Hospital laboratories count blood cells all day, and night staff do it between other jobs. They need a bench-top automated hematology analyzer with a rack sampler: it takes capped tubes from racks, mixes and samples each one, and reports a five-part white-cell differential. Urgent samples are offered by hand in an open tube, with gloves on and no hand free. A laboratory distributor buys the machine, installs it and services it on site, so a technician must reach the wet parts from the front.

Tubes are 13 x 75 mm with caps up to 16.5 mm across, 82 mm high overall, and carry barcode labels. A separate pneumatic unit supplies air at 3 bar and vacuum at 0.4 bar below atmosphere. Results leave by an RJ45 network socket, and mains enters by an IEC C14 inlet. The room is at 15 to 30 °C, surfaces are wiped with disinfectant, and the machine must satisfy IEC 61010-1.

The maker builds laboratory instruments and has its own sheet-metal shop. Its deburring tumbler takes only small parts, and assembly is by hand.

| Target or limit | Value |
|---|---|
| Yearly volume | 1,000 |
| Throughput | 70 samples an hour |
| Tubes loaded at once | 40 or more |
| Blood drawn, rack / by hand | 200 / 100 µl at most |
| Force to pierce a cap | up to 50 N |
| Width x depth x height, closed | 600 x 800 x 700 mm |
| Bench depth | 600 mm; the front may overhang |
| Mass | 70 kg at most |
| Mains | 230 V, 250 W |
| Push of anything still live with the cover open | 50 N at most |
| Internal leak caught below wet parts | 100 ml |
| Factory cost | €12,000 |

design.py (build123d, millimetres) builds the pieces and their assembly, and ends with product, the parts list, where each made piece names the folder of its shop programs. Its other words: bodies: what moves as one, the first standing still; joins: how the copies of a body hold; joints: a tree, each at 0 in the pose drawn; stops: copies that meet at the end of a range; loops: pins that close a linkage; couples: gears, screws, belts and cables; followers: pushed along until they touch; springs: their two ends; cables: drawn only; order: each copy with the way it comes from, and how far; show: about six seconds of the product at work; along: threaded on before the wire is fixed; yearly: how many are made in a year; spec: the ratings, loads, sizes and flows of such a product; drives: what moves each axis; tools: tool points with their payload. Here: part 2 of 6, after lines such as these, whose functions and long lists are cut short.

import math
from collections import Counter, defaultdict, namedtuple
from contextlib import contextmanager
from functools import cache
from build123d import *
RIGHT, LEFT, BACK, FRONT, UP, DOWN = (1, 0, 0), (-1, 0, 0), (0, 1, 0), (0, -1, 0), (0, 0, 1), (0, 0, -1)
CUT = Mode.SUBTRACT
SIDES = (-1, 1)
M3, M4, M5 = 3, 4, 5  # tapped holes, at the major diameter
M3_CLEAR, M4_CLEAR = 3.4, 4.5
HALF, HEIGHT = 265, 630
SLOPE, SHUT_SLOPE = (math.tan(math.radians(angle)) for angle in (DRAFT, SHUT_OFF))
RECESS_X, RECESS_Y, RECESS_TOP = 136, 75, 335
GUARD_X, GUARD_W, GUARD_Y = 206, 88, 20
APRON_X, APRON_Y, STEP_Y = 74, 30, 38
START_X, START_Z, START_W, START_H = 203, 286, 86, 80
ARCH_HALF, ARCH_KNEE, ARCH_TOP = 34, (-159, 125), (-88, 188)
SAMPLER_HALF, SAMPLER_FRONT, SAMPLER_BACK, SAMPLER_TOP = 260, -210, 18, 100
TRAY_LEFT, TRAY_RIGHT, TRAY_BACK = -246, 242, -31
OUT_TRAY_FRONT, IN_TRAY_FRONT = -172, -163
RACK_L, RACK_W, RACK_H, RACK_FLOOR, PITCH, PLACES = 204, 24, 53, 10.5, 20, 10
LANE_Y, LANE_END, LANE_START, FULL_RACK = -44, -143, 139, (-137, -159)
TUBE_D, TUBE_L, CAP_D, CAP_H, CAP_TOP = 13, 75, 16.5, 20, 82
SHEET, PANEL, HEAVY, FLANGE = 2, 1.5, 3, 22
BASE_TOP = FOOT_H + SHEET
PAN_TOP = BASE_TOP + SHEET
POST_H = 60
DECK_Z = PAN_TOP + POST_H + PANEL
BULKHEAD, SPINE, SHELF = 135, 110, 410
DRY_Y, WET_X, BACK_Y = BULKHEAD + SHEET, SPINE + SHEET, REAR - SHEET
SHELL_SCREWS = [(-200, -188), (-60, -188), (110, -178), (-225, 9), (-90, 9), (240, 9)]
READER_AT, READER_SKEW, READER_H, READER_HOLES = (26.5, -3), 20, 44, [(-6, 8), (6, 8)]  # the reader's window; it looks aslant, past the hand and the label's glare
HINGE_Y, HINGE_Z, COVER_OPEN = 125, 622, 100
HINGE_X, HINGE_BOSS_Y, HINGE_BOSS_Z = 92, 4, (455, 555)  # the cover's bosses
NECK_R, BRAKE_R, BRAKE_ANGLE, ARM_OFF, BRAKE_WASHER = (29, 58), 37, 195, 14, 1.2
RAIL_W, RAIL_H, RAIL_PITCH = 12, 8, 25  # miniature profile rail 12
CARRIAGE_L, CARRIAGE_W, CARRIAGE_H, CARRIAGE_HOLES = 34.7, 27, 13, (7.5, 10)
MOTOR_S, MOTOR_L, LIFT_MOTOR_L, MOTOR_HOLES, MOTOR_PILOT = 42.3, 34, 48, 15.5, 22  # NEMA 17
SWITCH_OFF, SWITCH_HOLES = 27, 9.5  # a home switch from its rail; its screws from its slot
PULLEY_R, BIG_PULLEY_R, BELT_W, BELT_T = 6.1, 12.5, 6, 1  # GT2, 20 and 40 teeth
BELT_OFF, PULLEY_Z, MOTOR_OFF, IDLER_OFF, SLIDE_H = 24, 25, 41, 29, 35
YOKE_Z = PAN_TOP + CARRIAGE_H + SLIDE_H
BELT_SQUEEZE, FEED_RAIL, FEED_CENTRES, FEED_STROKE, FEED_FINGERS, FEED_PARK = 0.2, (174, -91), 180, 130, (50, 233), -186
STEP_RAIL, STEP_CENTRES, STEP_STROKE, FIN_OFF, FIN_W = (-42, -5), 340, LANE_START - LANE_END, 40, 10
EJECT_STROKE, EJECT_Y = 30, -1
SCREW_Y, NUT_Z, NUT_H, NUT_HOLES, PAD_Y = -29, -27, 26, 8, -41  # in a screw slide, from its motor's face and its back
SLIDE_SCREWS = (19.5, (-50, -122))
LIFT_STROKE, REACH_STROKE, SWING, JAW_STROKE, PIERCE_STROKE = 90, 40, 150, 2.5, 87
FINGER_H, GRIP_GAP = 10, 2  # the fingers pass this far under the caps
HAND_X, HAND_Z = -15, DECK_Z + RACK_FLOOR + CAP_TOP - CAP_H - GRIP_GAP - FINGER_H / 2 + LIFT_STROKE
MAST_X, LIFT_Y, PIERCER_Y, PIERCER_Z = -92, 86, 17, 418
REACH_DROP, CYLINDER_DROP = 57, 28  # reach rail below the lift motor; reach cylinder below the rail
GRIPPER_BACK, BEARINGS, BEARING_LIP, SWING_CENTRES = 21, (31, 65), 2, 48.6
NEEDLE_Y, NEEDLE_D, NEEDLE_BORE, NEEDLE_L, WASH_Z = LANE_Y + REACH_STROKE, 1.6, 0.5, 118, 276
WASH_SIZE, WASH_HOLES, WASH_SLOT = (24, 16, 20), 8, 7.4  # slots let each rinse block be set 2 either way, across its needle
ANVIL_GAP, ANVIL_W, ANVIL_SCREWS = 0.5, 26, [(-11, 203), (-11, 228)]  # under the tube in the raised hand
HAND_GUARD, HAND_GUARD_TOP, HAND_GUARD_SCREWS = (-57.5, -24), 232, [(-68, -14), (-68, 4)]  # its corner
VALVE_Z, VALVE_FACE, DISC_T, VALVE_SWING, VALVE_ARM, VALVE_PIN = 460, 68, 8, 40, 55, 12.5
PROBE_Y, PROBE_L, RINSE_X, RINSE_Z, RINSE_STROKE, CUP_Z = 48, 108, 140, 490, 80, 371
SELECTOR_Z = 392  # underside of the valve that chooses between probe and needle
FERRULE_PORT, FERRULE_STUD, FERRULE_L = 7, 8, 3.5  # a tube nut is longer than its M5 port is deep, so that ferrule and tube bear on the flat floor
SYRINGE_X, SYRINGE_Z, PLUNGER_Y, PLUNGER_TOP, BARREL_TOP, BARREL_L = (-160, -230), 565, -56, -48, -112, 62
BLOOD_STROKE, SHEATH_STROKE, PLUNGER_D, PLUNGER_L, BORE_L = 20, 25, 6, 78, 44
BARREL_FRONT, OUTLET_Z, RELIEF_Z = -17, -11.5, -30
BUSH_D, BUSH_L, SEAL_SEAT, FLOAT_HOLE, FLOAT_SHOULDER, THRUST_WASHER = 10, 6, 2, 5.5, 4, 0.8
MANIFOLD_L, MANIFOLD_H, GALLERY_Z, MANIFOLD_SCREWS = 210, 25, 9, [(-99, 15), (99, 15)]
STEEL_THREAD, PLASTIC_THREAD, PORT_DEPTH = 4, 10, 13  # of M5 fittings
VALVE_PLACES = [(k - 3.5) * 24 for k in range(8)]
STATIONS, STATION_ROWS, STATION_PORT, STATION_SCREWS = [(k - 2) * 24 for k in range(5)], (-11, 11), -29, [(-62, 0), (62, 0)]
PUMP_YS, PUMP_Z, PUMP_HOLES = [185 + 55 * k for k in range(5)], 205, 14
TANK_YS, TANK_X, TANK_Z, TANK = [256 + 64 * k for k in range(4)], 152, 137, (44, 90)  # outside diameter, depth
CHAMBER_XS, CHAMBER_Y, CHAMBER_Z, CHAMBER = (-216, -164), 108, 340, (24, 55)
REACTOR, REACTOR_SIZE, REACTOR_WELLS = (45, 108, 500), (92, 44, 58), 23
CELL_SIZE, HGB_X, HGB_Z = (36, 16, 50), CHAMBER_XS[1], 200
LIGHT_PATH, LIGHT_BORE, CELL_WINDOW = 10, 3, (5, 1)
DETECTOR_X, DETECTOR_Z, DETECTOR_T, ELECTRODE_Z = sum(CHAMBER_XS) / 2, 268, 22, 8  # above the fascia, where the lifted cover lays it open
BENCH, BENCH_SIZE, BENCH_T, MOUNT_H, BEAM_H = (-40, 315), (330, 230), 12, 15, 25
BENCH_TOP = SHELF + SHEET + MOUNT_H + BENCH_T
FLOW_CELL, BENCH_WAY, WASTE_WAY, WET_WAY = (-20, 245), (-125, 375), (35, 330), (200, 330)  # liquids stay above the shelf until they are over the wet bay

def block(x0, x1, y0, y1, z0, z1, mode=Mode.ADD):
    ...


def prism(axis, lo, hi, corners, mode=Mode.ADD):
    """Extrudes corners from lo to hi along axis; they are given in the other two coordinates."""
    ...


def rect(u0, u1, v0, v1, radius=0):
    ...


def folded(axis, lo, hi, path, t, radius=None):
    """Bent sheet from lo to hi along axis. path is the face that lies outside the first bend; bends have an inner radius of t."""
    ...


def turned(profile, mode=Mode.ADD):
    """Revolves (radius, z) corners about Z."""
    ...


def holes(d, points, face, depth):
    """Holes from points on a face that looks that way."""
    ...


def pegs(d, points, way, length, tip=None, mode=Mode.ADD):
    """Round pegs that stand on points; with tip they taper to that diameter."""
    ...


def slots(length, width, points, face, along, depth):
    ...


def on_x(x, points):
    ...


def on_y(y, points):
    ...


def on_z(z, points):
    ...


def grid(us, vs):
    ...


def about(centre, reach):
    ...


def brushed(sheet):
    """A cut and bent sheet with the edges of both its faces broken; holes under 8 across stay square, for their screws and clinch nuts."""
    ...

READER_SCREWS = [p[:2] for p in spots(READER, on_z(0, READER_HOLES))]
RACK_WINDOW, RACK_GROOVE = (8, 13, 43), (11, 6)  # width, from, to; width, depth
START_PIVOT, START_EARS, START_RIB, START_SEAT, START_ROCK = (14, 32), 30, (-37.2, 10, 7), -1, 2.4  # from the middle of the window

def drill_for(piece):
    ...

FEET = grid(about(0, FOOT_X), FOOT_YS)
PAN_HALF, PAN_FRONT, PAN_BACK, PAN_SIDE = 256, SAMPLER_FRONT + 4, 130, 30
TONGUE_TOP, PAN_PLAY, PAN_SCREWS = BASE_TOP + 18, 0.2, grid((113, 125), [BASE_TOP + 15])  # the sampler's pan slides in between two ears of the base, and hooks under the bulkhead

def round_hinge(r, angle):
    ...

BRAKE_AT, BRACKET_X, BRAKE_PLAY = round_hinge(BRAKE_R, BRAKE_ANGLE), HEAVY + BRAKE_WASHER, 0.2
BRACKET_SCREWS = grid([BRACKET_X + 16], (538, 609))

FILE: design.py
@cache
def make_hinge_arm():
    (inner, outer), (low, high), nose = NECK_R, HINGE_BOSS_Z, HINGE_BOSS_Y + 2 * HEAVY
    slot_end = BRAKE_ANGLE + COVER_OPEN - math.degrees(BRAKE_PLAY / BRAKE_R)
    with BuildPart() as arm:
        with BuildSketch(Plane.YZ):
            with BuildLine():
                tail, throat = round_hinge(outer, 310), round_hinge(inner, 275)
                Polyline(round_hinge(outer, 214), (46, 590), (30, high), (nose + 9, low - 10), (nose, low - 10), (nose, high + 12), (38, HINGE_Z - 2), round_hinge(inner, 184))
                ThreePointArc(round_hinge(inner, 184), round_hinge(inner, 230), throat)
                Line(throat, round_hinge(5.5, 200))
                ThreePointArc(round_hinge(5.5, 200), round_hinge(5.5, 110), round_hinge(5.5, 20))
                Line(round_hinge(5.5, 20), tail)
                ThreePointArc(tail, round_hinge(outer, 260), round_hinge(outer, 214))
            make_face()
        extrude(amount=HEAVY)
        with BuildSketch(Plane.YZ) as slot:
            with BuildLine():
                ThreePointArc(*(round_hinge(BRAKE_R, angle) for angle in (BRAKE_ANGLE - 2, BRAKE_ANGLE + COVER_OPEN / 2, slot_end)))
                offset(amount=M5 / 2 + BRAKE_PLAY)
            make_face()
        extrude(slot.sketch, amount=HEAVY, dir=RIGHT, mode=CUT)
        folded("z", low - 10, high + 10, [(0, nose + 3), (0, HINGE_BOSS_Y), (ARM_OFF + 6, HINGE_BOSS_Y)], HEAVY)
        holes(5.1, [(0, HINGE_Y, HINGE_Z)], LEFT, HEAVY)
        holes(3.9, on_y(HINGE_BOSS_Y, grid([ARM_OFF], HINGE_BOSS_Z)), FRONT, HEAVY)
    return arm.part


@cache
def make_hinge_bracket():
    (y, z), back, foot = BRAKE_AT, BULKHEAD - 2 * HEAVY, BRACKET_SCREWS[0][1] - 8
    with BuildPart() as bracket:
        prism("x", BRACKET_X, BRACKET_X + HEAVY, [(back + 2, HINGE_Z - 3), (back + 2, HINGE_Z + 5, 3), (HINGE_Y - 8, HINGE_Z + 5), (y - 8, z + 8, 5), (y - 8, z - 6, 5), (back - 8, foot), (back, foot), (back, HINGE_Z - 3)])
        folded("z", foot, HINGE_Z - 6, [(BRACKET_X, back - 3), (BRACKET_X, BULKHEAD), (BRACKET_X + 24, BULKHEAD)], HEAVY)
        holes(4.1, [(BRACKET_X, HINGE_Y, HINGE_Z)], LEFT, HEAVY)
        holes(5.1, [(BRACKET_X, y, z)], LEFT, HEAVY)
        drill_for("Hinge bracket")
    return bracket.part


# ---------------------------------------------------------------- sampler

@cache
def raw_sampler_pan():
    top = BASE_TOP + PAN_SIDE  # its sides are the beams that carry the sampler past the bench's edge
    with BuildPart() as pan:
        prism("z", BASE_TOP, PAN_TOP, rect(6 - PAN_HALF, PAN_HALF - 6, PAN_FRONT + 6, PAN_BACK, 2))
        folded("y", PAN_FRONT + 10, PAN_BACK - 4, [(-PAN_HALF, top), (-PAN_HALF, BASE_TOP), (PAN_HALF, BASE_TOP), (PAN_HALF, top)], SHEET)
        folded("x", 10 - PAN_HALF, PAN_HALF - 10, [(PAN_FRONT + 10, BASE_TOP), (PAN_FRONT, BASE_TOP), (PAN_FRONT, top)], SHEET)
        for x in (-PAN_HALF, PAN_HALF - SHEET):
            prism("x", x, x + SHEET, [(PAN_BACK - 4, BASE_TOP + 6), (BULKHEAD + 10, BASE_TOP + 6), (BULKHEAD + 10, TONGUE_TOP - 2), (BULKHEAD + 4, TONGUE_TOP), (BULKHEAD, TONGUE_TOP), (BULKHEAD, top), (PAN_BACK - 4, top)])
        holes(10, on_z(PAN_TOP, SHELL_SCREWS), UP, SHEET)  # for the driver
        for x, y in FEET[::2]:  # the pan slides in past the nuts of the front feet
            slots(2 * (PAN_BACK - y + 6), 11, [(x, PAN_BACK, PAN_TOP)], UP, BACK, SHEET)
        drill_for("Sampler pan")
    return pan.part


@cache
def make_sampler_pan():
    return brushed(raw_sampler_pan())


@cache
def raw_tray_deck():
    low, front, back, half = DECK_Z - PANEL, SAMPLER_FRONT + 6, SAMPLER_BACK - 3, 254
    with BuildPart() as deck:
        prism("z", low, DECK_Z, [(-half, front, 3), (half, front, 3), (half, back, 3), (LANE_END + 35, back, 3), (LANE_END + 35, EJECT_Y + 74, 3), (LANE_END - 35, EJECT_Y + 74, 3), (LANE_END - 35, back, 3), (-half, back, 3)])
        slots(STEP_STROKE + FIN_W + 6, 4, [((LANE_START + LANE_END) / 2, LANE_Y, DECK_Z)], UP, RIGHT, PANEL)
        slots(FEED_STROKE + 18.5, 4, on_z(DECK_Z, grid(FEED_FINGERS, [FEED_PARK + FEED_STROKE / 2 - 6.5])), UP, BACK, PANEL)
        holes(8, [(*SPINNER, DECK_Z)], UP, PANEL)  # for the spinner's lead
        drill_for("Tray deck")
    return deck.part


@cache
def make_tray_deck():
    return brushed(raw_tray_deck())


GUIDE_H, RACK_SENSOR_X, GUIDE_POST = 14, 215, (247, -115)


@cache
def raw_lane_guide():
    with BuildPart() as guide:
        folded("x", LANE_END + 80, TRAY_RIGHT - 2, [(TRAY_BACK, DECK_Z + GUIDE_H), (TRAY_BACK, DECK_Z), (TRAY_BACK + 26, DECK_Z)], PANEL)
        block(*about(RACK_SENSOR_X, 16), TRAY_BACK - 1, TRAY_BACK + 5, DECK_Z - 1, DECK_Z + GUIDE_H + 1, CUT)
        drill_for("Lane guide")
    return guide.part


@cache
def make_lane_guide():
    return brushed(raw_lane_guide())


@cache
def make_tray_guide():
    with BuildPart() as guide:
        folded("y", IN_TRAY_FRONT, TRAY_BACK - 1, [(TRAY_RIGHT - 0.5, DECK_Z + GUIDE_H), (TRAY_RIGHT - 0.5, DECK_Z), (TRAY_RIGHT + 13, DECK_Z)], PANEL)
        block(TRAY_RIGHT - 1, HALF, *about(GUIDE_POST[1], 7), DECK_Z, DECK_Z + 4, CUT)  # clears the screw of a deck post
        drill_for("Tray guide")
    return guide.part


CARRIAGE_SCREWS = grid(about(0, CARRIAGE_HOLES[0]), about(0, CARRIAGE_HOLES[1]))
MOTOR_SCREWS = grid(about(0, MOTOR_HOLES), about(0, MOTOR_HOLES))
MOTOR_FOOT, IDLER_FOOT = grid(about(0, 14), [BELT_OFF]), grid([0], (IDLER_OFF + 13, IDLER_OFF + 22))
CLAMP_Z, CLAMP_SCREWS = PULLEY_Z - PULLEY_R, grid([0], about(BELT_OFF, 7))


@cache
def make_motor_bracket():
    with BuildPart() as bracket:
        folded("x", -21, 21, [(15, 0), (MOTOR_OFF, 0), (MOTOR_OFF, PULLEY_Z + 21)], SHEET)
        holes(MOTOR_PILOT + 0.3, [(0, MOTOR_OFF, PULLEY_Z)], BACK, SHEET)
        holes(M3_CLEAR, [(x, MOTOR_OFF, PULLEY_Z + z) for x, z in MOTOR_SCREWS], BACK, SHEET)
        holes(M3_CLEAR, on_z(0, MOTOR_FOOT), DOWN, SHEET)
    return bracket.part


@cache
def make_idler_bracket():
    with BuildPart() as bracket:
        folded("x", -10, 10, [(IDLER_OFF + 27, 0), (IDLER_OFF, 0), (IDLER_OFF, PULLEY_Z + 8)], SHEET)
        holes(4.1, [(0, IDLER_OFF, PULLEY_Z)], FRONT, SHEET)
        slots(8, M3_CLEAR, on_z(0, IDLER_FOOT), DOWN, RIGHT, SHEET)  # to tighten the belt
    return bracket.part


@cache
def make_slide_block():
    half, top, (near, far) = CARRIAGE_W / 2, CARRIAGE_H + SLIDE_H, about(BELT_OFF, BELT_W / 2 + 0.3)
    with BuildPart() as slide:
        block(-12, 12, -half, half, CARRIAGE_H, top)
        block(-12, 12, half, BELT_OFF + 11, CARRIAGE_H, CLAMP_Z)
        block(-12, 12, near, far, CLAMP_Z - BELT_T + BELT_SQUEEZE, CLAMP_Z, CUT)
        holes(M3_CLEAR, on_z(top, CARRIAGE_SCREWS), UP, SLIDE_H)
        holes(M3, on_z(CLAMP_Z, CLAMP_SCREWS), UP, CLAMP_Z - CARRIAGE_H)
    return slide.part


@cache
def make_belt_clamp():
    with BuildPart() as clamp:
        prism("z", 0, SHEET, [(-10, BELT_OFF - 10.3, 2), (10, BELT_OFF - 10.3, 2), (10, BELT_OFF + 10.3, 2), (-10, BELT_OFF + 10.3, 2)])
        holes(M3_CLEAR, on_z(0, CLAMP_SCREWS), DOWN, SHEET)
    return clamp.part


FLAG_END = 4.5  # a flag's tip above the face that its switch stands on


@cache
def make_feed_yoke():
    x, y, (left, right), top = FEED_RAIL[0], FEED_RAIL[1] - FEED_STROKE / 2, FEED_FINGERS, YOKE_Z + SHEET
    with BuildPart() as yoke:
        folded("y", FEED_PARK - 13, FEED_PARK, [(left - 1, DECK_Z + 11), (left - 1, YOKE_Z), (right + 1, YOKE_Z), (right + 1, DECK_Z + 11)], SHEET)
        prism("z", YOKE_Z, top, [(left + 10, FEED_PARK - 1), (x + 40, FEED_PARK - 1), (x + 14, y - 14), (x + 14, y + 12, 2), (x - 14, y + 12, 2), (x - 14, FEED_PARK + 7, 3), (x - 50, FEED_PARK + 7)])  # stops 4 short of the shuttle's fin
        folded("y", *about(y, 5), [(x - 13, top), (x - SWITCH_OFF - 1, top), (x - SWITCH_OFF - 1, PAN_TOP + FLAG_END)], SHEET)
        holes(M3_CLEAR, [(x + b, y + a, top) for a, b in CARRIAGE_SCREWS], UP, SHEET)
    return yoke.part


@cache
def make_rack_shuttle():
    x, y, (left, right), top = LANE_END - FIN_OFF, STEP_RAIL[1], about(LANE_END, FIN_W / 2), YOKE_Z + SHEET
    with BuildPart() as shuttle:
        prism("z", YOKE_Z, top, [(x - 12, y + 14, 2), (x + 12, y + 14, 2), (right, y - 8, 3), (right, LANE_Y + 8), (left, LANE_Y + 8), (x + 12, y - 14), (x - 12, y - 14, 2)])
        folded("x", left, right, [(LANE_Y + 9, YOKE_Z), (LANE_Y - 1, YOKE_Z), (LANE_Y - 1, DECK_Z + RACK_GROOVE[1] - 1)], SHEET)
        folded("x", *about(x, 5), [(y + 13, top), (y + SWITCH_OFF + 1, top), (y + SWITCH_OFF + 1, PAN_TOP + FLAG_END)], SHEET)
        holes(M3_CLEAR, [(x + a, y + b, top) for a, b in CARRIAGE_SCREWS], UP, SHEET)
    return shuttle.part


EJECT_SCREWS = grid(about(0, 7), [7.5])


@cache
def make_rack_pusher():
    """Its origin is that of the feed-out cylinder."""
    tip = LANE_Y + RACK_W / 2 + 0.5 - EJECT_Y
    with BuildPart() as pusher:
        folded("z", 1.5, 13.5, [(-65, tip), (-65, -9), (65, -9), (65, tip)], PANEL)
        holes(M3_CLEAR, on_y(-9, EJECT_SCREWS), BACK, PANEL)
    return pusher.part


# A sprung wheel presses the cap with 3 N into the V between two rollers
SPINNER_X, SPINNER_Z, WHEEL_D, ROLLER_D, ROLLER_OFF, ROLLER_Z, ROLLER_DROP = 14, 150, 24, 10, 5.5, 156, 15
CAP_SEAT, NIP, ARM_GIVE = LANE_Y + 0.6, 1.5, 6  # a cap in the V; it pushes the wheel back so far; the arm's swing
SPINNER = (SPINNER_X, CAP_SEAT - (CAP_D + WHEEL_D) / 2 + NIP)
ROLLERS = grid(about(SPINNER_X, ROLLER_OFF), [CAP_SEAT + math.sqrt(((CAP_D + ROLLER_D) / 2) ** 2 - ROLLER_OFF ** 2)])
ARM_WEB, ARM_HALF, ARM_PIVOT, NIP_Z, FOOT_WALL = SPINNER[1] - 20, 11, (SPINNER[1] - 13, DECK_Z + 13), DECK_Z + 35, SPINNER[1] - 47
FOOT_HALF = ARM_HALF + 0.3 + PANEL
SPINNER_FOOT = grid(about(SPINNER_X, 8.5), [SPINNER[1] - 32])
NIP_SPRING = {"wire": 0.8, "outer": 7.2, "active_coils": 10, "free_length": 30, "fitted_length": 23.5}


@cache
def make_spinner_arm():
    (x, y), (pivot_y, pivot_z), give = SPINNER, ARM_PIVOT, math.radians(ARM_GIVE)
    heel = pivot_z - (pivot_z - DECK_Z - PANEL - (pivot_y - ARM_WEB) * math.sin(give)) / math.cos(give)  # meets the foot at the end of the swing
    with BuildPart() as arm:
        folded("x", *about(x, 8), [(ARM_WEB, heel), (ARM_WEB, SPINNER_Z + PANEL), (y + 7, SPINNER_Z + PANEL)], PANEL)
        folded("z", *about(pivot_z, 7), [(x - ARM_HALF, pivot_y + 6), (x - ARM_HALF, ARM_WEB), (x + ARM_HALF, ARM_WEB), (x + ARM_HALF, pivot_y + 6)], PANEL)
        holes(3.2, [(x - ARM_HALF, *ARM_PIVOT)], LEFT, 2 * ARM_HALF)
        slots(6, 4.6, [(x, ARM_WEB, NIP_Z + 0.5)], FRONT, UP, PANEL)
        holes(4.2, [(x, y, SPINNER_Z)], DOWN, PANEL)
        holes(1.8, on_z(SPINNER_Z, grid(about(x, 4.5), [y])), DOWN, PANEL)
    return arm.part


@cache
def make_spinner_foot():
    (left, right), (pivot_y, pivot_z) = about(SPINNER_X, FOOT_HALF), ARM_PIVOT
    with BuildPart() as foot:
        folded("x", *about(SPINNER_X, 9), [(pivot_y, DECK_Z), (FOOT_WALL, DECK_Z), (FOOT_WALL, NIP_Z + 8)], PANEL)
        folded("y", *about(pivot_y, 6), [(left, pivot_z + 6), (left, DECK_Z), (right, DECK_Z), (right, pivot_z + 6)], PANEL)
        prism("z", DECK_Z, DECK_Z + PANEL, rect(left, right, *about(SPINNER_FOOT[0][1], 7), 2))
        holes(3, [(left, *ARM_PIVOT)], LEFT, right - left)
        holes(M3_CLEAR, on_z(DECK_Z, SPINNER_FOOT), DOWN, PANEL)
        drill_for("Spinner foot")
    return foot.part


@cache
def make_nip_spring():
    return coil(NIP_SPRING)


@cache
def make_roller_bracket():
    """It stands beside the reader's beam, and the rollers hang from it above the label. Its side wall keeps fingers from the hand."""
    ((x, y), _), face, under, (left, right) = ROLLERS, HAND_GUARD[1], ROLLER_Z + 4 + ROLLER_DROP, (26, 39)
    low, high, wall, over = SAMPLER_TOP + 7, under - 5, right + 5, SAMPLER_TOP + SHEET + READER_H + 2
    with BuildPart() as bracket:
        prism("z", SAMPLER_TOP, SAMPLER_TOP + SHEET, rect(left - 8, right, face + 6, 13, 2))
        folded("x", left, right, [(face + 8, SAMPLER_TOP), (face, SAMPLER_TOP), (face, under), (y - 5, under)], SHEET)
        prism("z", under, under + SHEET, [(x - 5, y - 5, 2), (left, y - 5), (left, y + 5), (x - 5, y + 5, 2)])
        folded("z", low, high, [(right - 1, face), (wall, face), (wall, face + 8)], SHEET)
        prism("x", wall - SHEET, wall, [(face + 6, low), (4, low, 2), (4, over, 2), (APRON_Y - 2, over, 2), (APRON_Y - 2, HAND_GUARD_TOP, 3), (face + 6, HAND_GUARD_TOP, 3)])
        holes(M3_CLEAR, on_z(SAMPLER_TOP, READER_SCREWS), DOWN, SHEET)
        drill_for("Roller bracket")
    return bracket.part


@cache
def make_hand_guard():
    """The dark wall left of the lane cover. It stands round lift plate and anvil, from the sampler's top up into the hood."""
    (x, y), low = HAND_GUARD, SAMPLER_TOP + 4
    with BuildPart() as guard:
        folded("z", low, HAND_GUARD_TOP, [(x, APRON_Y - 2), (x, y), (-ARCH_HALF - 1, y)], PANEL)
        folded("y", y + 4, SAMPLER_BACK - 6, [(x + PANEL, low + 2), (x + PANEL, SAMPLER_TOP), (x - 17, SAMPLER_TOP)], PANEL)  # its foot
        drill_for("Hand guard")
    return guard.part


# ---------------------------------------------------------------- screw slides: lift, piercer, rinse cup and syringes
# In a slide the motor's face is z = 0, the frame's back is y = 0, and the screw hangs down.

SLIDE_FIXINGS = grid(about(0, SLIDE_SCREWS[0]), SLIDE_SCREWS[1])
PAD_SCREWS = [(b, NUT_Z + a) for a, b in CARRIAGE_SCREWS]
NUT_SCREWS = grid([0], about(SCREW_Y, NUT_HOLES))
RAIL_TOP = -7


def rail_holes(length):
    count = int(length // RAIL_PITCH)
    return [(k - (count - 1) / 2) * RAIL_PITCH for k in range(count)]


def rail_screws(length):
    """Both ends, and every second hole between them."""
    row = rail_holes(length)
    return [*row[:-2:2], row[-1]]


def slide_frame(rail, length):
    with BuildPart() as frame:
        prism("y", -HEAVY, 0, rect(-26, 42, -length, -9, 2))
        folded("x", -22, 22, [(0, -12), (0, 0), (SCREW_Y - 22, 0)], HEAVY)
        holes(MOTOR_PILOT + 0.3, [(0, SCREW_Y, 0)], UP, HEAVY)
        holes(M3_CLEAR, [(x, SCREW_Y + y, 0) for x, y in MOTOR_SCREWS], UP, HEAVY)
        holes(M3, [(0, 0, RAIL_TOP - rail / 2 - z) for z in rail_screws(rail)], BACK, HEAVY)
        holes(M3, on_y(0, grid(about(SWITCH_OFF, SWITCH_HOLES), [NUT_Z])), BACK, HEAVY)
        holes(M4_CLEAR, on_y(0, SLIDE_FIXINGS), BACK, HEAVY)
    return frame.part


@cache
def make_long_slide_frame():
    return slide_frame(150, 160)


@cache
def make_short_slide_frame():
    return slide_frame(100, 130)


@cache
def make_nut_block():
    low, high = about(NUT_Z, NUT_H / 2)
    with BuildPart() as nut:
        prism("z", low, high, rect(-15, 15, PAD_Y, -HEAVY - CARRIAGE_H))
        holes(10.5, [(0, SCREW_Y, high)], UP, NUT_H)
        holes(M3_CLEAR, on_z(high, NUT_SCREWS), UP, NUT_H)
        holes(M3_CLEAR, on_y(PAD_Y, PAD_SCREWS), FRONT, -PAD_Y)
    return nut.part


def pad_and_flag():
    """What every plate on a nut block begins with: the pad, and the flag for the home switch."""
    prism("y", PAD_Y - SHEET, PAD_Y, rect(-15, 15, NUT_Z - NUT_H / 2 - 2, NUT_Z + NUT_H / 2))
    folded("z", *about(NUT_Z, 5), [(14, PAD_Y - SHEET), (SWITCH_OFF + 1, PAD_Y - SHEET), (SWITCH_OFF + 1, -HEAVY - FLAG_END)], SHEET)
    holes(M3_CLEAR, on_y(PAD_Y, PAD_SCREWS), BACK, SHEET)


CYLINDER_L, CYLINDER_ROD, CYLINDER_HOLES = 68, 4, ((-10, 6.5), (-58, -6.5))  # body length, rod out of it, screws along and across
REACH_RAIL_Y = sum(BEARINGS) / 2 + REACH_STROKE / 2 + 9
REACH_CYLINDER_Y = BEARINGS[1] - CYLINDER_ROD


@cache
def make_lift_plate():
    rail, nose, low = REACH_RAIL_Y - LIFT_Y, REACH_CYLINDER_Y - LIFT_Y, -REACH_DROP - CYLINDER_DROP
    front = NEEDLE_Y - ANVIL_W / 2 - LIFT_Y
    with BuildPart() as plate:
        prism("y", PAD_Y - SHEET, PAD_Y, [(rail + 52, NUT_Z - 7, 3), (rail - 54, NUT_Z - 7), (front, low + 27, 3), (front, low - 11, 3), (nose + 4, low - 11, 3), (rail + 52, -REACH_DROP - 14, 3)])
        pad_and_flag()
        drill_for("Lift plate")
        holes(M3_CLEAR, [(nose + a, PAD_Y, low + b) for a, b in CYLINDER_HOLES], BACK, SHEET)
        holes(M3_CLEAR, [(y - LIFT_Y, PAD_Y, z - HAND_Z - REACH_DROP) for y, z in ANVIL_SCREWS], BACK, SHEET)
    return plate.part


HELD_TUBE_Z = DECK_Z + RACK_FLOOR + LIFT_STROKE


@cache
def make_anvil():
    """It rides on the lift. The hand draws the tube back over it, and the needle presses the tube down on its seat before the cap can reach the fingers."""
    outer, under, ((y, z), *_) = MAST_X - PAD_Y - HEAVY, HELD_TUBE_Z - ANVIL_GAP - HEAVY, CYLINDER_HOLES[::-1]
    with BuildPart() as anvil:
        folded("y", *about(NEEDLE_Y, ANVIL_W / 2), [(outer, ANVIL_SCREWS[-1][1] + 6), (outer, under), (HAND_X + 8, under)], HEAVY)
        holes(4, [(HAND_X, NEEDLE_Y, under)], DOWN, HEAVY)  # seat for the tube's round end
        holes(M3, on_x(outer, ANVIL_SCREWS), LEFT, HEAVY)
        holes(6.5, [(outer, REACH_CYLINDER_Y + y, HAND_Z - CYLINDER_DROP + z)], LEFT, HEAVY)  # clears a screw of the reach cylinder
    return anvil.part


@cache
def make_needle_plate():
    face, out = NEEDLE_Y - WASH_SIZE[1] / 2 - PIERCER_Y, MAST_X - HAND_X
    with BuildPart() as plate:
        pad_and_flag()
        folded("z", NUT_Z - NUT_H / 2 - 2, NUT_Z + NUT_H / 2, [(-14, PAD_Y), (face - SHEET, PAD_Y), (face - SHEET, out - 13)], SHEET)
        holes(M3_CLEAR, on_x(face, grid(about(out, WASH_HOLES), [NUT_Z])), RIGHT, SHEET)
    return plate.part


@cache
def make_rinse_arm():
    face, out, low, half = GUARD_X + WASH_SIZE[1] / 2 - RINSE_X, PROBE_Y - BULKHEAD, CUP_Z - RINSE_Z, 15
    with BuildPart() as arm:
        pad_and_flag()
        block(-15, 15, PAD_Y - SHEET, PAD_Y, -60, -41)
        folded("z", -70, -56, [(-15, PAD_Y), (face + SHEET, PAD_Y), (face + SHEET, out - half)], SHEET)
        prism("x", face, face + SHEET, [(out - half, -60), (out - half, low - 8, 2), (out + half, low - 8, 2), (out + half, -60)])
        slots(WASH_SLOT, M3_CLEAR, on_x(face, grid(about(out, WASH_HOLES), [low])), LEFT, BACK, SHEET)  # to centre the block on the probe, with the cup raised
    return arm.part


@cache
def make_plunger_plate():
    with BuildPart() as plate:
        pad_and_flag()
        folded("x", -15, 15, [(PAD_Y, -41), (PAD_Y, PLUNGER_TOP), (PLUNGER_Y - 7, PLUNGER_TOP)], SHEET)
        holes(FLOAT_HOLE, [(0, PLUNGER_Y, PLUNGER_TOP)], DOWN, SHEET)  # the plunger's shoulder screw floats 0.75 each way
    return plate.part


BARREL_SCREWS = grid(about(0, 8), [0])


@cache
def make_barrel_bracket():
    with BuildPart() as bracket:
        folded("x", -26, 26, [(-HEAVY, -130), (-HEAVY, BARREL_TOP + SHEET), (PLUNGER_Y - 14, BARREL_TOP + SHEET)], SHEET)
        holes(PLUNGER_D + 1.5, [(0, PLUNGER_Y, BARREL_TOP)], DOWN, SHEET)  # its rim keeps the bush in
        holes(M3_CLEAR, [(x, PLUNGER_Y, BARREL_TOP) for x, _ in BARREL_SCREWS], DOWN, SHEET)
        holes(M4_CLEAR, on_y(-HEAVY, SLIDE_FIXINGS[1::2]), BACK, SHEET)
    return bracket.part


@cache
def make_syringe_barrel():
    """Diluent comes in at the bottom and leaves just under the seal, and so drives the air out."""
    with BuildPart() as barrel:
        prism("x", -12, 12, rect(BARREL_FRONT, 8, -BARREL_L, 0))
        holes(4.2, [(0, 0, 0)], UP, BARREL_L)
        holes(PLUNGER_D + 0.5, [(0, 0, 0)], UP, BORE_L)
        holes(PLUNGER_D + 2.5, [(0, 0, 0)], UP, BUSH_L + SEAL_SEAT)  # seat of the O-ring 6 x 1.5
        holes(BUSH_D, [(0, 0, 0)], UP, BUSH_L)  # the bush keeps the plunger in the middle of the ring
        holes(M5, [(0, 0, -BARREL_L)], DOWN, PORT_DEPTH)
        ports = on_y(BARREL_FRONT, grid([0], (OUTLET_Z, RELIEF_Z)))
        holes(M5, ports, FRONT, PORT_DEPTH - 1)
        holes(2, ports, FRONT, -BARREL_FRONT)
        holes(M3, on_z(0, BARREL_SCREWS), UP, 9)
    return barrel.part


@cache
def make_plunger():
    r = PLUNGER_D / 2
    with BuildPart() as plunger:
        turned([(0, 0), (r - 0.3, 0), (r, -0.3), (r, 1.5 - PLUNGER_L), (r - 0.7, -PLUNGER_L), (0, -PLUNGER_L)])
        holes(M3, [(0, 0, 0)], UP, 8)
    return plunger.part


# ---------------------------------------------------------------- hand and piercer
# The hand's pieces have their origin on the swing axis, at y = 0.

MAST_SCREWS = grid([MAST_X - 15], (150, 275, 400))
HAND_BACK = MAST_X - PAD_Y + SHEET + CARRIAGE_H - HAND_X  # top of the reach carriage
PLATE_SCREWS = grid(about(0, 15), [0])
HAND_SCREWS, HAND_SINK = [(-HAND_BACK, sum(BEARINGS) / 2 + a, b) for a, b in CARRIAGE_SCREWS], 5
FLAG_R, SWITCH_WALL = 22, 28


@cache
def make_mast():
    front, outer = NEEDLE_Y - WASH_SIZE[1] / 2 + 4, MAST_X - HEAVY
    with BuildPart() as mast:
        prism("x", outer, MAST_X, [(BULKHEAD - 8, 130), (BULKHEAD - 8, PIERCER_Z), (front, PIERCER_Z, 3), (front, WASH_Z + 14), (front + 3, WASH_Z + 11), (front + 3, 252, 3),
                                   (LIFT_Y - 32, 252, 8), (LIFT_Y - 32, 130, 3)])
        folded("z", 130, PIERCER_Z, [(MAST_X - 26, BULKHEAD), (MAST_X, BULKHEAD), (MAST_X, BULKHEAD - 10)], HEAVY)
        drill_for("Mast")
    return mast.part


WASH_BRACKET_SCREWS = grid((5, 29), [WASH_Z])


@cache
def make_rinse_bracket():
    """Its slots lie both ways. With the needle run right down, the block is centred on it and the screws are tightened."""
    face, outer = NEEDLE_Y - WASH_SIZE[1] / 2, MAST_X - 2 * HEAVY
    with BuildPart() as bracket:
        folded("z", *about(WASH_Z, 10), [(outer, WASH_BRACKET_SCREWS[-1][0] + 8), (outer, face - HEAVY), (HAND_X + 16, face - HEAVY)], HEAVY)
        slots(WASH_SLOT, M3_CLEAR, on_x(outer, WASH_BRACKET_SCREWS), LEFT, BACK, HEAVY)
        slots(WASH_SLOT, M3_CLEAR, on_y(face, grid(about(HAND_X, WASH_HOLES), [WASH_Z])), BACK, RIGHT, HEAVY)
    return bracket.part


@cache
def make_bearing_block():
    front, back = BEARINGS
    with BuildPart() as housing:
        prism("y", front, back, rect(HAND_BACK, -HAND_BACK, -14.5, 14.5))
        holes(13, [(0, back, 0)], BACK, back - front)
        holes(16, [(0, back, 0)], BACK, back - front - BEARING_LIP)  # one seat for both 688 bearings
        holes(M3, on_y(back, PLATE_SCREWS), BACK, 8)
        holes(M3_CLEAR, HAND_SCREWS, RIGHT, -2 * HAND_BACK)
        holes(6, HAND_SCREWS, RIGHT, HAND_SINK)
    return housing.part


ROD_X = MAST_X - PAD_Y + SHEET + 7.5 - HAND_X


@cache
def make_swing_motor_plate():
    face = BEARINGS[1]
    with BuildPart() as plate:
        prism("y", face, face + SHEET, [(21, SWING_CENTRES + 22, 3), (-20.5, SWING_CENTRES + 22, 3), (-20.5, -18, 3), (ROD_X - 6, -22, 3), (ROD_X - 6, -CYLINDER_DROP - 6, 3), (ROD_X + 12, -CYLINDER_DROP - 6, 3), (21, -14, 3)])
        folded("z", -6, 6, [(20, face + SHEET), (SWITCH_WALL + SHEET, face + SHEET), (SWITCH_WALL + SHEET, GRIPPER_BACK - 14)], SHEET)
        holes(13, [(0, face, 0)], FRONT, SHEET)
        slots(MOTOR_PILOT + 2.3, MOTOR_PILOT + 0.3, [(0, face, SWING_CENTRES)], FRONT, UP, SHEET)  # to tighten the belt
        slots(M3_CLEAR + 2, M3_CLEAR, [(x, face, SWING_CENTRES + z) for x, z in MOTOR_SCREWS], FRONT, UP, SHEET)
        holes(M3_CLEAR, on_y(face, [*PLATE_SCREWS, (ROD_X, -CYLINDER_DROP)]), FRONT, SHEET)
        drill_for("Swing motor plate")
    return plate.part


GRIPPER_SCREWS, SHAFT_BORE, SHAFT_END = grid(about(0, 9), [0]), 5, BEARINGS[1] + 19


@cache
def make_swing_shaft():
    """Along z from the face of its flange. The gripper's tube and lead run through it, and only twist as it swings."""
    shoulder, end, r = BEARINGS[0] + BEARING_LIP - GRIPPER_BACK - SHEET, SHAFT_END - GRIPPER_BACK - SHEET, SHAFT_BORE / 2
    with BuildPart() as shaft:
        turned([(r + 4, 0), (12.2, 0), (12.5, 0.3), (12.5, 3.7), (12.2, 4), (5, 4), (5, shoulder), (4, shoulder), (4, end - 0.5), (3.5, end), (r + 0.5, end), (r, end - 0.5), (r, 4)])
        holes(M3_CLEAR, on_z(4, GRIPPER_SCREWS), UP, 4)
    return shaft.part


@cache
def make_swing_flag():
    with BuildPart() as flag:
        Cylinder(13, SHEET, align=(Align.CENTER, Align.CENTER, Align.MIN))
        prism("z", 0, SHEET, [(0, -3), (FLAG_R, -3, 1), (FLAG_R, 3, 1), (0, 3)])
        holes(M3_CLEAR, on_z(0, GRIPPER_SCREWS), DOWN, SHEET)
        slots(15, 7, [(0, 0, 0)], DOWN, BACK, SHEET)  # for the gripper's tube and lead
    return flag.part


JAW_FACE, JAW_HOLES = 9.5, (-28, -22)

@cache
def make_gripper_finger():
    """The open hand comes down behind the rack and then forward under the caps; the wedge at each tip goes between two tubes and stands them upright."""
    with BuildPart() as finger:
        prism("z", -FINGER_H / 2, FINGER_H / 2, [(JAW_FACE, -19.5), (JAW_FACE + 3, -19.5), (JAW_FACE + 3, -34), (8.5, -38, 4), (8.5, LANE_Y - 5), (7.5, LANE_Y - 10.5), (6.7, LANE_Y - 10.5), (5, LANE_Y - 5), (5, -33.5), (JAW_FACE, -33.5, 2)])
        pegs(TUBE_D, [(0, LANE_Y, -FINGER_H)], UP, 2 * FINGER_H, mode=CUT)
        holes(2.7, on_x(JAW_FACE, grid(JAW_HOLES, [0])), LEFT, 3)
    return finger.part


WASH_PORTS, WIPER, WIPER_SQUEEZE = grid([0], (-5.5, 3.5)), (6, 2), 0.2  # suction and diluent; the seal's diameter and height
WIPER_SCREWS = grid(about(0, WASH_HOLES), [0])


def needle_block():
    """The needle's axis is z; the block is screwed on by its -y face."""
    wide, deep, high = WASH_SIZE
    prism("y", -deep / 2, deep / 2, rect(-wide / 2, wide / 2, -high / 2, high / 2))
    holes(M3, on_y(-deep / 2, grid(about(0, WASH_HOLES), [0])), FRONT, deep)


@cache
def make_rinse_block():
    _, deep, high = WASH_SIZE
    with BuildPart() as wash:
        needle_block()
        holes(NEEDLE_D + 0.4, [(0, 0, high / 2)], UP, high)
        holes(WIPER[0] - WIPER_SQUEEZE, [(0, 0, high / 2)], UP, WIPER[1] - WIPER_SQUEEZE)
        holes(M3, on_z(high / 2, WIPER_SCREWS), UP, 6)
        holes(M5, on_y(deep / 2, WASH_PORTS), BACK, 6)  # diluent in above, suction below
        holes(1.5, on_y(deep / 2, WASH_PORTS), BACK, deep / 2)
    return wash.part


@cache
def make_wiper_plate():
    wide, deep, _ = WASH_SIZE
    with BuildPart() as plate:
        prism("z", 0, PANEL, rect(*about(0, wide / 2), *about(0, deep / 2 - 1), 2))
        holes(3, [(0, 0, 0)], DOWN, PANEL)
        holes(M3_CLEAR, on_z(0, WIPER_SCREWS), DOWN, PANEL)
    return plate.part


@cache
def make_needle_holder():
    high = WASH_SIZE[2]
    with BuildPart() as holder:
        needle_block()
        holes(NEEDLE_D + 0.1, [(0, 0, -high / 2)], DOWN, high / 2)  # the needle butts on this hole's floor, which takes its thrust
        holes(1, [(0, 0, high / 2)], UP, high)
        holes(4.2, [(0, 0, high / 2)], UP, FERRULE_PORT)  # the tube's end bears on this flat floor
        holes(M5, [(0, 0, high / 2)], UP, FERRULE_PORT - 1.5)
    return holder.part


@cache
def make_manual_probe():
    with BuildPart() as tube:
        turned(rect(NEEDLE_BORE / 2, NEEDLE_D / 2, -PROBE_L, 0))
    return tube.part


# ---------------------------------------------------------------- rotary valve and start switch

VALVE_ROD_Z = VALVE_Z + VALVE_ARM + 6
VALVE_NOSE = GUARD_X - REACH_STROKE / 2 - 6 - CYLINDER_ROD
VALVE_STEM = 3 * DISC_T + 14


@cache
def make_valve_bracket():
    left, right, top = VALVE_NOSE - CYLINDER_L, GUARD_X + 30, VALVE_ROD_Z + 24
    with BuildPart() as bracket:
        folded("x", left, right, [(VALVE_FACE, VALVE_ROD_Z - 16), (VALVE_FACE, top), (BULKHEAD - SHEET, top), (BULKHEAD - SHEET, top + 22)], SHEET)
        prism("y", VALVE_FACE, VALVE_FACE + SHEET, [(right, VALVE_ROD_Z), (GUARD_X - 55, VALVE_ROD_Z), (GUARD_X - 22, VALVE_Z - 20, 6), (right, VALVE_Z - 20, 6)])
        prism("y", VALVE_FACE, VALVE_FACE + SHEET, [(GUARD_X - 10, VALVE_Z), (GUARD_X - 10, SELECTOR_Z, 2), (GUARD_X + 6, SELECTOR_Z, 2), (GUARD_X + 6, VALVE_Z)])  # tail for the inlet selector
        holes(3, [(GUARD_X, VALVE_FACE, VALVE_Z + VALVE_PIN)], FRONT, SHEET)
        slots(M3_CLEAR + 2, M3_CLEAR, [(VALVE_NOSE + a, VALVE_FACE, VALVE_ROD_Z + b) for a, b in CYLINDER_HOLES], FRONT, RIGHT, SHEET)  # to centre the stroke on the valve's swing
        slots(WASH_SLOT, M3_CLEAR, [(GUARD_X + x, VALVE_FACE, SELECTOR_Z + z) for x, _, z in SELECTOR_SCREWS], FRONT, RIGHT, SHEET)  # to centre the probe in its rinse block
        drill_for("Valve bracket")
    return bracket.part


@cache
def make_valve_stem():
    with BuildPart() as stem:
        turned([(0, 0), (3.7, 0), (4, 0.3), (4, VALVE_STEM - 0.5), (3.5, VALVE_STEM), (2, VALVE_STEM), (2, VALVE_STEM + 2), (2.5, VALVE_STEM + 2.5), (2.5, VALVE_STEM + 11), (2, VALVE_STEM + 11.5), (0, VALVE_STEM + 11.5)])
        holes(M4, [(0, 0, 0)], DOWN, 10)
    return stem.part


VALVE_SPRING = {"wire": 1.5, "outer": 12, "active_coils": 4, "free_length": 20.5, "fitted_length": VALVE_STEM - 3 * DISC_T}  # 61 N


def coil(sizes):
    with BuildPart() as spring:
        turned(rect(sizes["outer"] / 2 - sizes["wire"], sizes["outer"] / 2, 0, sizes["fitted_length"]))
    return spring.part


@cache
def make_valve_spring():
    return coil(VALVE_SPRING)


def turning_disc_outline(play):
    with BuildSketch() as disc:
        Circle(18 + play)
        Rectangle(32 + 2 * play, 40, mode=Mode.INTERSECT)
    return disc.sketch


@cache
def make_valve_lever():
    with BuildPart() as lever:
        Cylinder(24, HEAVY, align=(Align.CENTER, Align.CENTER, Align.MIN))
        prism("z", 0, HEAVY, [(-11, 15), (11, 15), (6, VALVE_ARM + 11, 3), (-6, VALVE_ARM + 11, 3)])
        extrude(turning_disc_outline(0.2), amount=HEAVY, mode=CUT)
        slots(10, 4.4, [(0, VALVE_ARM + 2, HEAVY)], UP, BACK, HEAVY)
    return lever.part


@cache
def make_rod_end():
    """Its origin is the end of the cylinder's rod, which comes from -x."""
    with BuildPart() as end:
        prism("y", -4.5, 7.2, rect(0, 12, -11, 5))
        holes(M3_CLEAR, [(0, 0, 0)], LEFT, 12)
        holes(4, [(6, -4.5, -6)], FRONT, 11.7)
    return end.part


START_LEG = START_EARS + 2
START_SCREWS = grid([START_X], (START_Z, START_Z + 25))  # the lower one's head centres the return spring
START_SWITCH_Y = RECESS_Y + START_RIB[1] + 1.3
START_SWITCH_SCREWS = grid([START_SWITCH_Y + 7], about(START_Z + START_RIB[2], 4.75))


@cache
def make_start_bracket():
    y, z = RECESS_Y + START_PIVOT[0], START_Z + START_PIVOT[1]
    (left, right), toe = about(START_X, START_LEG + SHEET), RECESS_Y - 3
    with BuildPart() as bracket:
        folded("z", START_Z - 10, z + 7, [(left, y - 6), (left, BULKHEAD), (right, BULKHEAD), (right, y - 6)], SHEET)
        for x in (left, right - SHEET):  # toes that stop the plate before the switch bottoms
            prism("x", x, x + SHEET, [(y - 6, START_Z - 9), (toe, START_Z - 20), (toe, START_Z - 28), (y + 2, START_Z - 28), (y + 18, START_Z - 9)])
        slots(4.4, 2.4, on_x(left, START_SWITCH_SCREWS), LEFT, BACK, SHEET)  # to set the switch
        holes(3, [(left, y, z)], LEFT, right - left)
        drill_for("Start bracket")
    return bracket.part


START_SPRING = {"wire": 0.9, "outer": 11.2, "active_coils": 12, "free_length": 72, "fitted_length": BULKHEAD - SHEET - RECESS_Y - START_SEAT}  # 5.6 N


@cache
def make_return_spring():
    return coil(START_SPRING)


# ---------------------------------------------------------------- wet side

MANIFOLD_SECTION = rect(-10, 20, 0, MANIFOLD_H)


def valve_ports(points):
    holes(4.2, on_z(MANIFOLD_H, points), UP, MANIFOLD_H - GALLERY_Z - 0.5)
    holes(M5, on_z(MANIFOLD_H, points), UP, PORT_DEPTH)


@cache
def make_manifold():
    with BuildPart() as bar:
        prism("x", -MANIFOLD_L / 2, MANIFOLD_L / 2, MANIFOLD_SECTION)
        holes(4.2, [(MANIFOLD_L / 2, 0, GALLERY_Z)], RIGHT, MANIFOLD_L)
        for s in SIDES:
            holes(M5, [(s * MANIFOLD_L / 2, 0, GALLERY_Z)], (s, 0, 0), PORT_DEPTH)
        valve_ports(grid(VALVE_PLACES, [0]))
        holes(M4_CLEAR, on_z(MANIFOLD_H, MANIFOLD_SCREWS), UP, MANIFOLD_H)
    return bar.part


REAGENT_BAR, STATION_BORE = (136, 50), 3


@cache
def make_reagent_manifold():
    """Each station has a gallery of its own, with two valves and one port."""
    (length, width), ports = REAGENT_BAR, on_y(STATION_PORT, grid(STATIONS, [GALLERY_Z]))
    with BuildPart() as bar:
        prism("x", -length / 2, length / 2, rect(STATION_PORT, STATION_PORT + width, 0, MANIFOLD_H))
        holes(STATION_BORE, ports, FRONT, STATION_ROWS[1] - STATION_PORT)
        holes(M5, ports, FRONT, PORT_DEPTH)
        valve_ports(grid(STATIONS, STATION_ROWS))
        holes(M4_CLEAR, on_z(MANIFOLD_H, STATION_SCREWS), UP, MANIFOLD_H)
    return bar.part


NIPPLE_D, NIPPLE_TIP, NIPPLE_BORE, NIPPLE_L = 4.8, 4.2, 2.3, 10
PUMP_SCREWS, PUMP_FLANGE, PUMP_TIP = grid(about(0, PUMP_HOLES), about(0, PUMP_HOLES)), 4, 6 + NIPPLE_L
DIAPHRAGM_D, DIAPHRAGM_T, DIAPHRAGM_SEAT = 31.5, 1.5, 0.6  # both seats together squeeze it by a fifth


@cache
def pump_half_form():
    with BuildPart() as form:
        turned([(0, 0), (24, 0), (24, 2), (23.9, PUMP_FLANGE), (12, PUMP_FLANGE), (9, 5.3, 4), (NIPPLE_D / 2, 6), (NIPPLE_TIP / 2, PUMP_TIP), (0, PUMP_TIP)])
    return form.part


@cache
def make_pump_half():
    with BuildPart() as half:
        add(pump_half_form())
        turned([(0, 0), (16, 0), (16, DIAPHRAGM_SEAT), (13, DIAPHRAGM_SEAT), (7, 2.3, 20), (NIPPLE_BORE / 2, 2.9), (NIPPLE_BORE / 2 - 0.15, PUMP_TIP), (0, PUMP_TIP)], CUT)  # from wall to wall the diaphragm moves 1 ml
        pegs(M3_CLEAR, on_z(0, PUMP_SCREWS), UP, PUMP_FLANGE, tip=M3_CLEAR + 0.1, mode=CUT)
    return half.part


@cache
def make_diaphragm():
    with BuildPart() as skin:
        Cylinder(DIAPHRAGM_D / 2, DIAPHRAGM_T, align=(Align.CENTER, Align.CENTER, Align.MIN))
    return skin.part


RIM_T, RIM_W, RIM_SEAL = 3, 9, 1.2
TANK_ROOT = 1  # a reservoir bears pressure, so its corners are round; its wall stands in by as much, and the round passes the shelf's hole


def rim_screws(size):
    """Four hold a reservoir's seal shut under 0.7 bar; two do for a chamber, which breathes through its overflow."""
    r = size[0] / 2 + 5
    return grid(*[about(0, r / math.sqrt(2))] * 2) if size == TANK else grid(about(0, r), [0])


def vessel_form(size, root=0):
    """A cup that hangs by its rim, which lies on z = 0, with a cone and a nipple below."""
    r, neck, deep = size[0] / 2, size[0] / 2 - root, size[1]
    with BuildPart() as form:
        turned([(0, RIM_T), (r + RIM_W, RIM_T), (r + RIM_W, 0), (neck, 0, root), (neck - deep * SLOPE, 0.6 * neck - deep, 5), (NIPPLE_D / 2, -deep, root), (NIPPLE_TIP / 2, -deep - NIPPLE_L), (0, -deep - NIPPLE_L)])
    return form.part


def vessel(size, root=0):
    r, seat, deep = size[0] / 2 - root - 2, size[0] / 2 - 0.2, size[1]
    with BuildPart() as cup:
        add(vessel_form(size, root))
        turned([(0, RIM_T), (seat, RIM_T), (seat, RIM_T - RIM_SEAL, root / 2), (r, RIM_T - RIM_SEAL), (r - deep * SLOPE, 0.6 * r - deep + 2.4, 3),
                (NIPPLE_BORE / 2, 1.8 - deep), (NIPPLE_BORE / 2 - 0.15, -deep - NIPPLE_L), (0, -deep - NIPPLE_L)], CUT)
        holes(M3_CLEAR, on_z(0, rim_screws(size)), DOWN, RIM_T)
    return cup.part


def lid_ports(size):
    """Two inlets; a chamber's third port is its overflow."""
    return grid([0], about(0, size[0] / 4)) + [(-size[0] / 4, 0)] * (size == CHAMBER)


def lid_form(size):
    r = size[0] / 2 + RIM_W
    with BuildPart() as form:
        turned([(0, 0), (r, 0), (r, RIM_T), (0, RIM_T)])
        pegs(NIPPLE_D, on_z(RIM_T, lid_ports(size)), UP, NIPPLE_L, tip=NIPPLE_TIP)
    return form.part


def vessel_lid(size, middle):
    with BuildPart() as lid:
        add(lid_form(size))
        pegs(NIPPLE_BORE, on_z(0, lid_ports(size)), UP, RIM_T + NIPPLE_L, tip=NIPPLE_BORE - 0.3, mode=CUT)
        holes(middle, [(0, 0, 0)], DOWN, RIM_T)
        holes(M3_CLEAR, on_z(0, rim_screws(size)), DOWN, RIM_T)
    return lid.part


@cache
def make_reservoir():
    return vessel(TANK, TANK_ROOT)


@cache
def make_reservoir_lid():
    return vessel_lid(TANK, 8.2)  # takes the float switch


@cache
def make_mixing_chamber():
    return vessel(CHAMBER)


@cache
def make_chamber_lid():
    return vessel_lid(CHAMBER, 1.6)  # the tube for mixing air is pushed down through it


@cache
def make_reservoir_shelf():
    with BuildPart() as shelf:
        folded("y", TANK_YS[0] - 34, TANK_YS[-1] + 34, [(WET_X, TANK_Z + 24), (WET_X, TANK_Z - SHEET), (TANK_X + 32, TANK_Z - SHEET)], SHEET)
        holes(TANK[0] + 0.5, on_z(TANK_Z, grid([TANK_X], TANK_YS)), UP, SHEET)
        drill_for("Reservoir shelf")
    return shelf.part


@cache
def make_chamber_shelf():
    with BuildPart() as shelf:
        folded("x", CHAMBER_XS[0] - 24, CHAMBER_XS[-1] + 24, [(BULKHEAD, CHAMBER_Z + 24), (BULKHEAD, CHAMBER_Z - SHEET), (CHAMBER_Y - 22, CHAMBER_Z - SHEET)], SHEET)
        holes(CHAMBER[0] + 0.5, on_z(CHAMBER_Z, grid(CHAMBER_XS, [CHAMBER_Y])), UP, SHEET)
        drill_for("Chamber shelf")
    return shelf.part


HEATER_Z, REACTOR_SCREWS = 8.25 - REACTOR_SIZE[2], grid([0], (-20, -36))
WELL_STEP, WELL_D, WELL_DEPTH = 28, 23, 49.5


@cache
def make_reaction_block():
    """Its origin is the middle of its top. The wells follow the cups down to their nipples, and the cups are bedded in heat-conducting paste."""
    (wide, deep, high), wells = REACTOR_SIZE, grid(about(0, REACTOR_WELLS), [0])
    with BuildPart() as jacket:
        prism("z", -high, 0, rect(-wide / 2, wide / 2, -deep / 2, deep / 2, 4))
        holes(CHAMBER[0] + 0.2, on_z(0, wells), UP, WELL_STEP)
        holes(WELL_D, on_z(0, wells), UP, WELL_DEPTH)
        pegs(WELL_D, on_z(-WELL_DEPTH, wells), DOWN, 0.3 * (WELL_D - 6), tip=6, mode=CUT)  # the drill's point
        holes(7, on_z(0, wells), UP, high)
        holes(M3, on_z(0, grid(about(0, REACTOR_WELLS), [x for x, _ in rim_screws(CHAMBER)])), UP, 9)
        holes(6.6, [(0, -deep / 2, HEATER_Z)], FRONT, deep)
        holes(M3, [(0, 0, -high)], DOWN, high + HEATER_Z - 1)
        holes(M4, on_y(deep / 2, REACTOR_SCREWS), BACK, 10)
    return jacket.part


CELL_SCREWS = [(-12, 13), (12, -13)]


DETECTOR_SCREWS = grid(about(0, 12), [0])
CELL_SIDE = (CELL_SIZE[0] / 2, CELL_SIZE[1] / 2, ELECTRODE_Z)
CELL_TOP = (0, CELL_SIZE[1] / 2, CELL_SIZE[2] / 2)
CELL_IN, CELL_OUT = ((s * (LIGHT_PATH / 2 - 1.5), CELL_SIZE[1] / 2, s * CELL_SIZE[2] / 2) for s in SIDES)


@cache
def make_detector_half():
    """Its -y face is y = 0. Sheath comes down past the electrode and flows round the nozzle, or the catcher, on the aperture's axis."""
    wide, _, high = CELL_SIZE
    with BuildPart() as half:
        prism("y", 0, DETECTOR_T, rect(-wide / 2, wide / 2, -high / 2, high / 2))
        holes(4.2, [CELL_TOP], UP, high / 2)
        holes(M5, [CELL_TOP], UP, PORT_DEPTH)
        holes(2, [CELL_SIDE], RIGHT, wide / 2)
        holes(M5, [CELL_SIDE], RIGHT, PORT_DEPTH)
        holes(8, [(0, 0, 0)], FRONT, 1.5)  # half of the aperture's seat
        holes(2.5, [(0, 0, 0)], FRONT, DETECTOR_T)
        holes(M5, [(0, DETECTOR_T, 0)], BACK, PORT_DEPTH)
        holes(M4_CLEAR, on_y(0, DETECTOR_SCREWS), FRONT, DETECTOR_T)
    return half.part


@cache
def make_hemoglobin_cell():
    """A black block; its -y face is y = 0. Light passes only through the bore between two flat windows, which fills from below at one end and empties upward at the other."""
    wide, deep, high = CELL_SIZE
    with BuildPart() as cell:
        prism("y", 0, deep, rect(-wide / 2, wide / 2, -high / 2, high / 2))
        holes(LIGHT_BORE, [(wide / 2, deep / 2, 0)], RIGHT, wide)
        for s, port in zip(SIDES, (CELL_IN, CELL_OUT)):
            holes(2, [port], (0, 0, s), high / 2)
            holes(M5, [port], (0, 0, s), PORT_DEPTH)
            holes(CELL_WINDOW[0] + 0.1, [(s * wide / 2, deep / 2, 0)], (s, 0, 0), (wide - LIGHT_PATH) / 2)
        holes(M3_CLEAR, on_y(0, CELL_SCREWS), FRONT, deep)
    return cell.part


DETECTOR_Y, PHOTOMETER_HALF = BULKHEAD - POST_H - DETECTOR_T, 30  # where the detector's halves meet


@cache
def make_detector_shield():
    """The detector's own screws hold it, and earth it through their posts."""
    (left, right), front = about(DETECTOR_X, 52), DETECTOR_Y - DETECTOR_T - PANEL
    with BuildPart() as hood:
        folded("z", DETECTOR_Z - 28, DETECTOR_Z + 36, [(left, front + 70), (left, front), (right, front), (right, front + 70)], PANEL)
        slots(26, 11, [(DETECTOR_X, front, DETECTOR_Z)], FRONT, UP, PANEL)  # for the nozzle's tee
        drill_for("Detector shield")
    return hood.part


@cache
def make_photometer_shield():
    (left, right), front = about(HGB_X, PHOTOMETER_HALF), BULKHEAD - 42
    with BuildPart() as hat:
        folded("z", *about(HGB_Z, 32), [(left - 14, BULKHEAD), (left, BULKHEAD), (left, front), (right, front), (right, BULKHEAD), (right + 14, BULKHEAD)], PANEL)
        drill_for("Photometer shield")
    return hat.part


POUCH = (48, 250)


@cache
def make_pouch_holder():
    x, z = POUCH
    with BuildPart() as holder:
        folded("x", *about(x, 26), [(BULKHEAD, z + 105), (BULKHEAD, z), (BULKHEAD - 30, z), (BULKHEAD - 30, z + 26)], PANEL)
        drill_for("Pouch holder")
    return holder.part


# ---------------------------------------------------------------- optical bench

HOLDER_SCREWS, OPTIC_D = grid(about(0, 9), [0]), 20
# Each holder slides across the beam along two dowels, 0.6 each way. Two opposed screws push on a third dowel under it, and two screws from above clamp it. Its lens slides in the bore to focus.
HOLDER_S, HOLDER_T, DOWEL_D, DOWEL_OUT, ADJUSTER_Z = 40, 16, 5, 6, 3.5
HOLDER_CLAMPS, HOLDER_PIN, HOLDER_FENCE = grid(about(0, 15), [3.5]), (0, -3), grid(about(0, 15), [(HOLDER_T + DOWEL_D) / 2])
FLOW_PILOT, FLOW_PORT_Z = 22, -16.5


@cache
def make_optical_base():
    (x, y), (wide, deep) = BENCH, BENCH_SIZE
    with BuildPart() as base:
        prism("z", BENCH_TOP - BENCH_T, BENCH_TOP, rect(*about(x, wide / 2), *about(y, deep / 2), 6))
        holes(16, on_z(BENCH_TOP, [BENCH_WAY, WASTE_WAY]), UP, BENCH_T)
        holes(FLOW_PILOT, on_z(BENCH_TOP, [FLOW_CELL]), UP, BENCH_T)
        drill_for("Optical base")
    return base.part


@cache
def make_optic_holder():
    with BuildPart() as holder:
        prism("y", *about(0, HOLDER_T / 2), rect(*about(0, HOLDER_S / 2), 0, HOLDER_S))
        holes(OPTIC_D, [(0, HOLDER_T / 2, BEAM_H)], BACK, HOLDER_T)
        holes(5.2, on_z(HOLDER_S, HOLDER_CLAMPS), UP, HOLDER_S)
        holes(M3, [(0, 0, HOLDER_S)], UP, 7)
        holes(DOWEL_D + 1.5, on_z(0, [HOLDER_PIN]), DOWN, DOWEL_OUT + 2)
        for s in SIDES:
            holes(M3, [(s * HOLDER_S / 2, HOLDER_PIN[1], ADJUSTER_Z)], (s, 0, 0), HOLDER_S / 2)
            holes(M3_CLEAR, [(s * HOLDER_S / 2, HOLDER_PIN[1], ADJUSTER_Z)], (s, 0, 0), 10)
    return holder.part


@cache
def make_optical_lid():
    (x, y), (wide, deep), low, top = BENCH, BENCH_SIZE, BENCH_TOP - BENCH_T + 1, BENCH_TOP + 75
    (left, right), (front, back) = about(x, wide / 2 + PANEL), about(y, deep / 2 + PANEL)
    with BuildPart() as lid:
        folded("x", left + 4, right - 4, [(front, low), (front, top), (back, top), (back, low)], PANEL)
        folded("y", front + 4, back - 4, [(left, low), (left, top), (right, top), (right, low)], PANEL)
        drill_for("Optical lid")
    return lid.part


# ---------------------------------------------------------------- circuit boards

def plug_row(y, pitch, *names):
    return {name: ((k - (len(names) - 1) / 2) * pitch, y) for k, name in enumerate(names)}
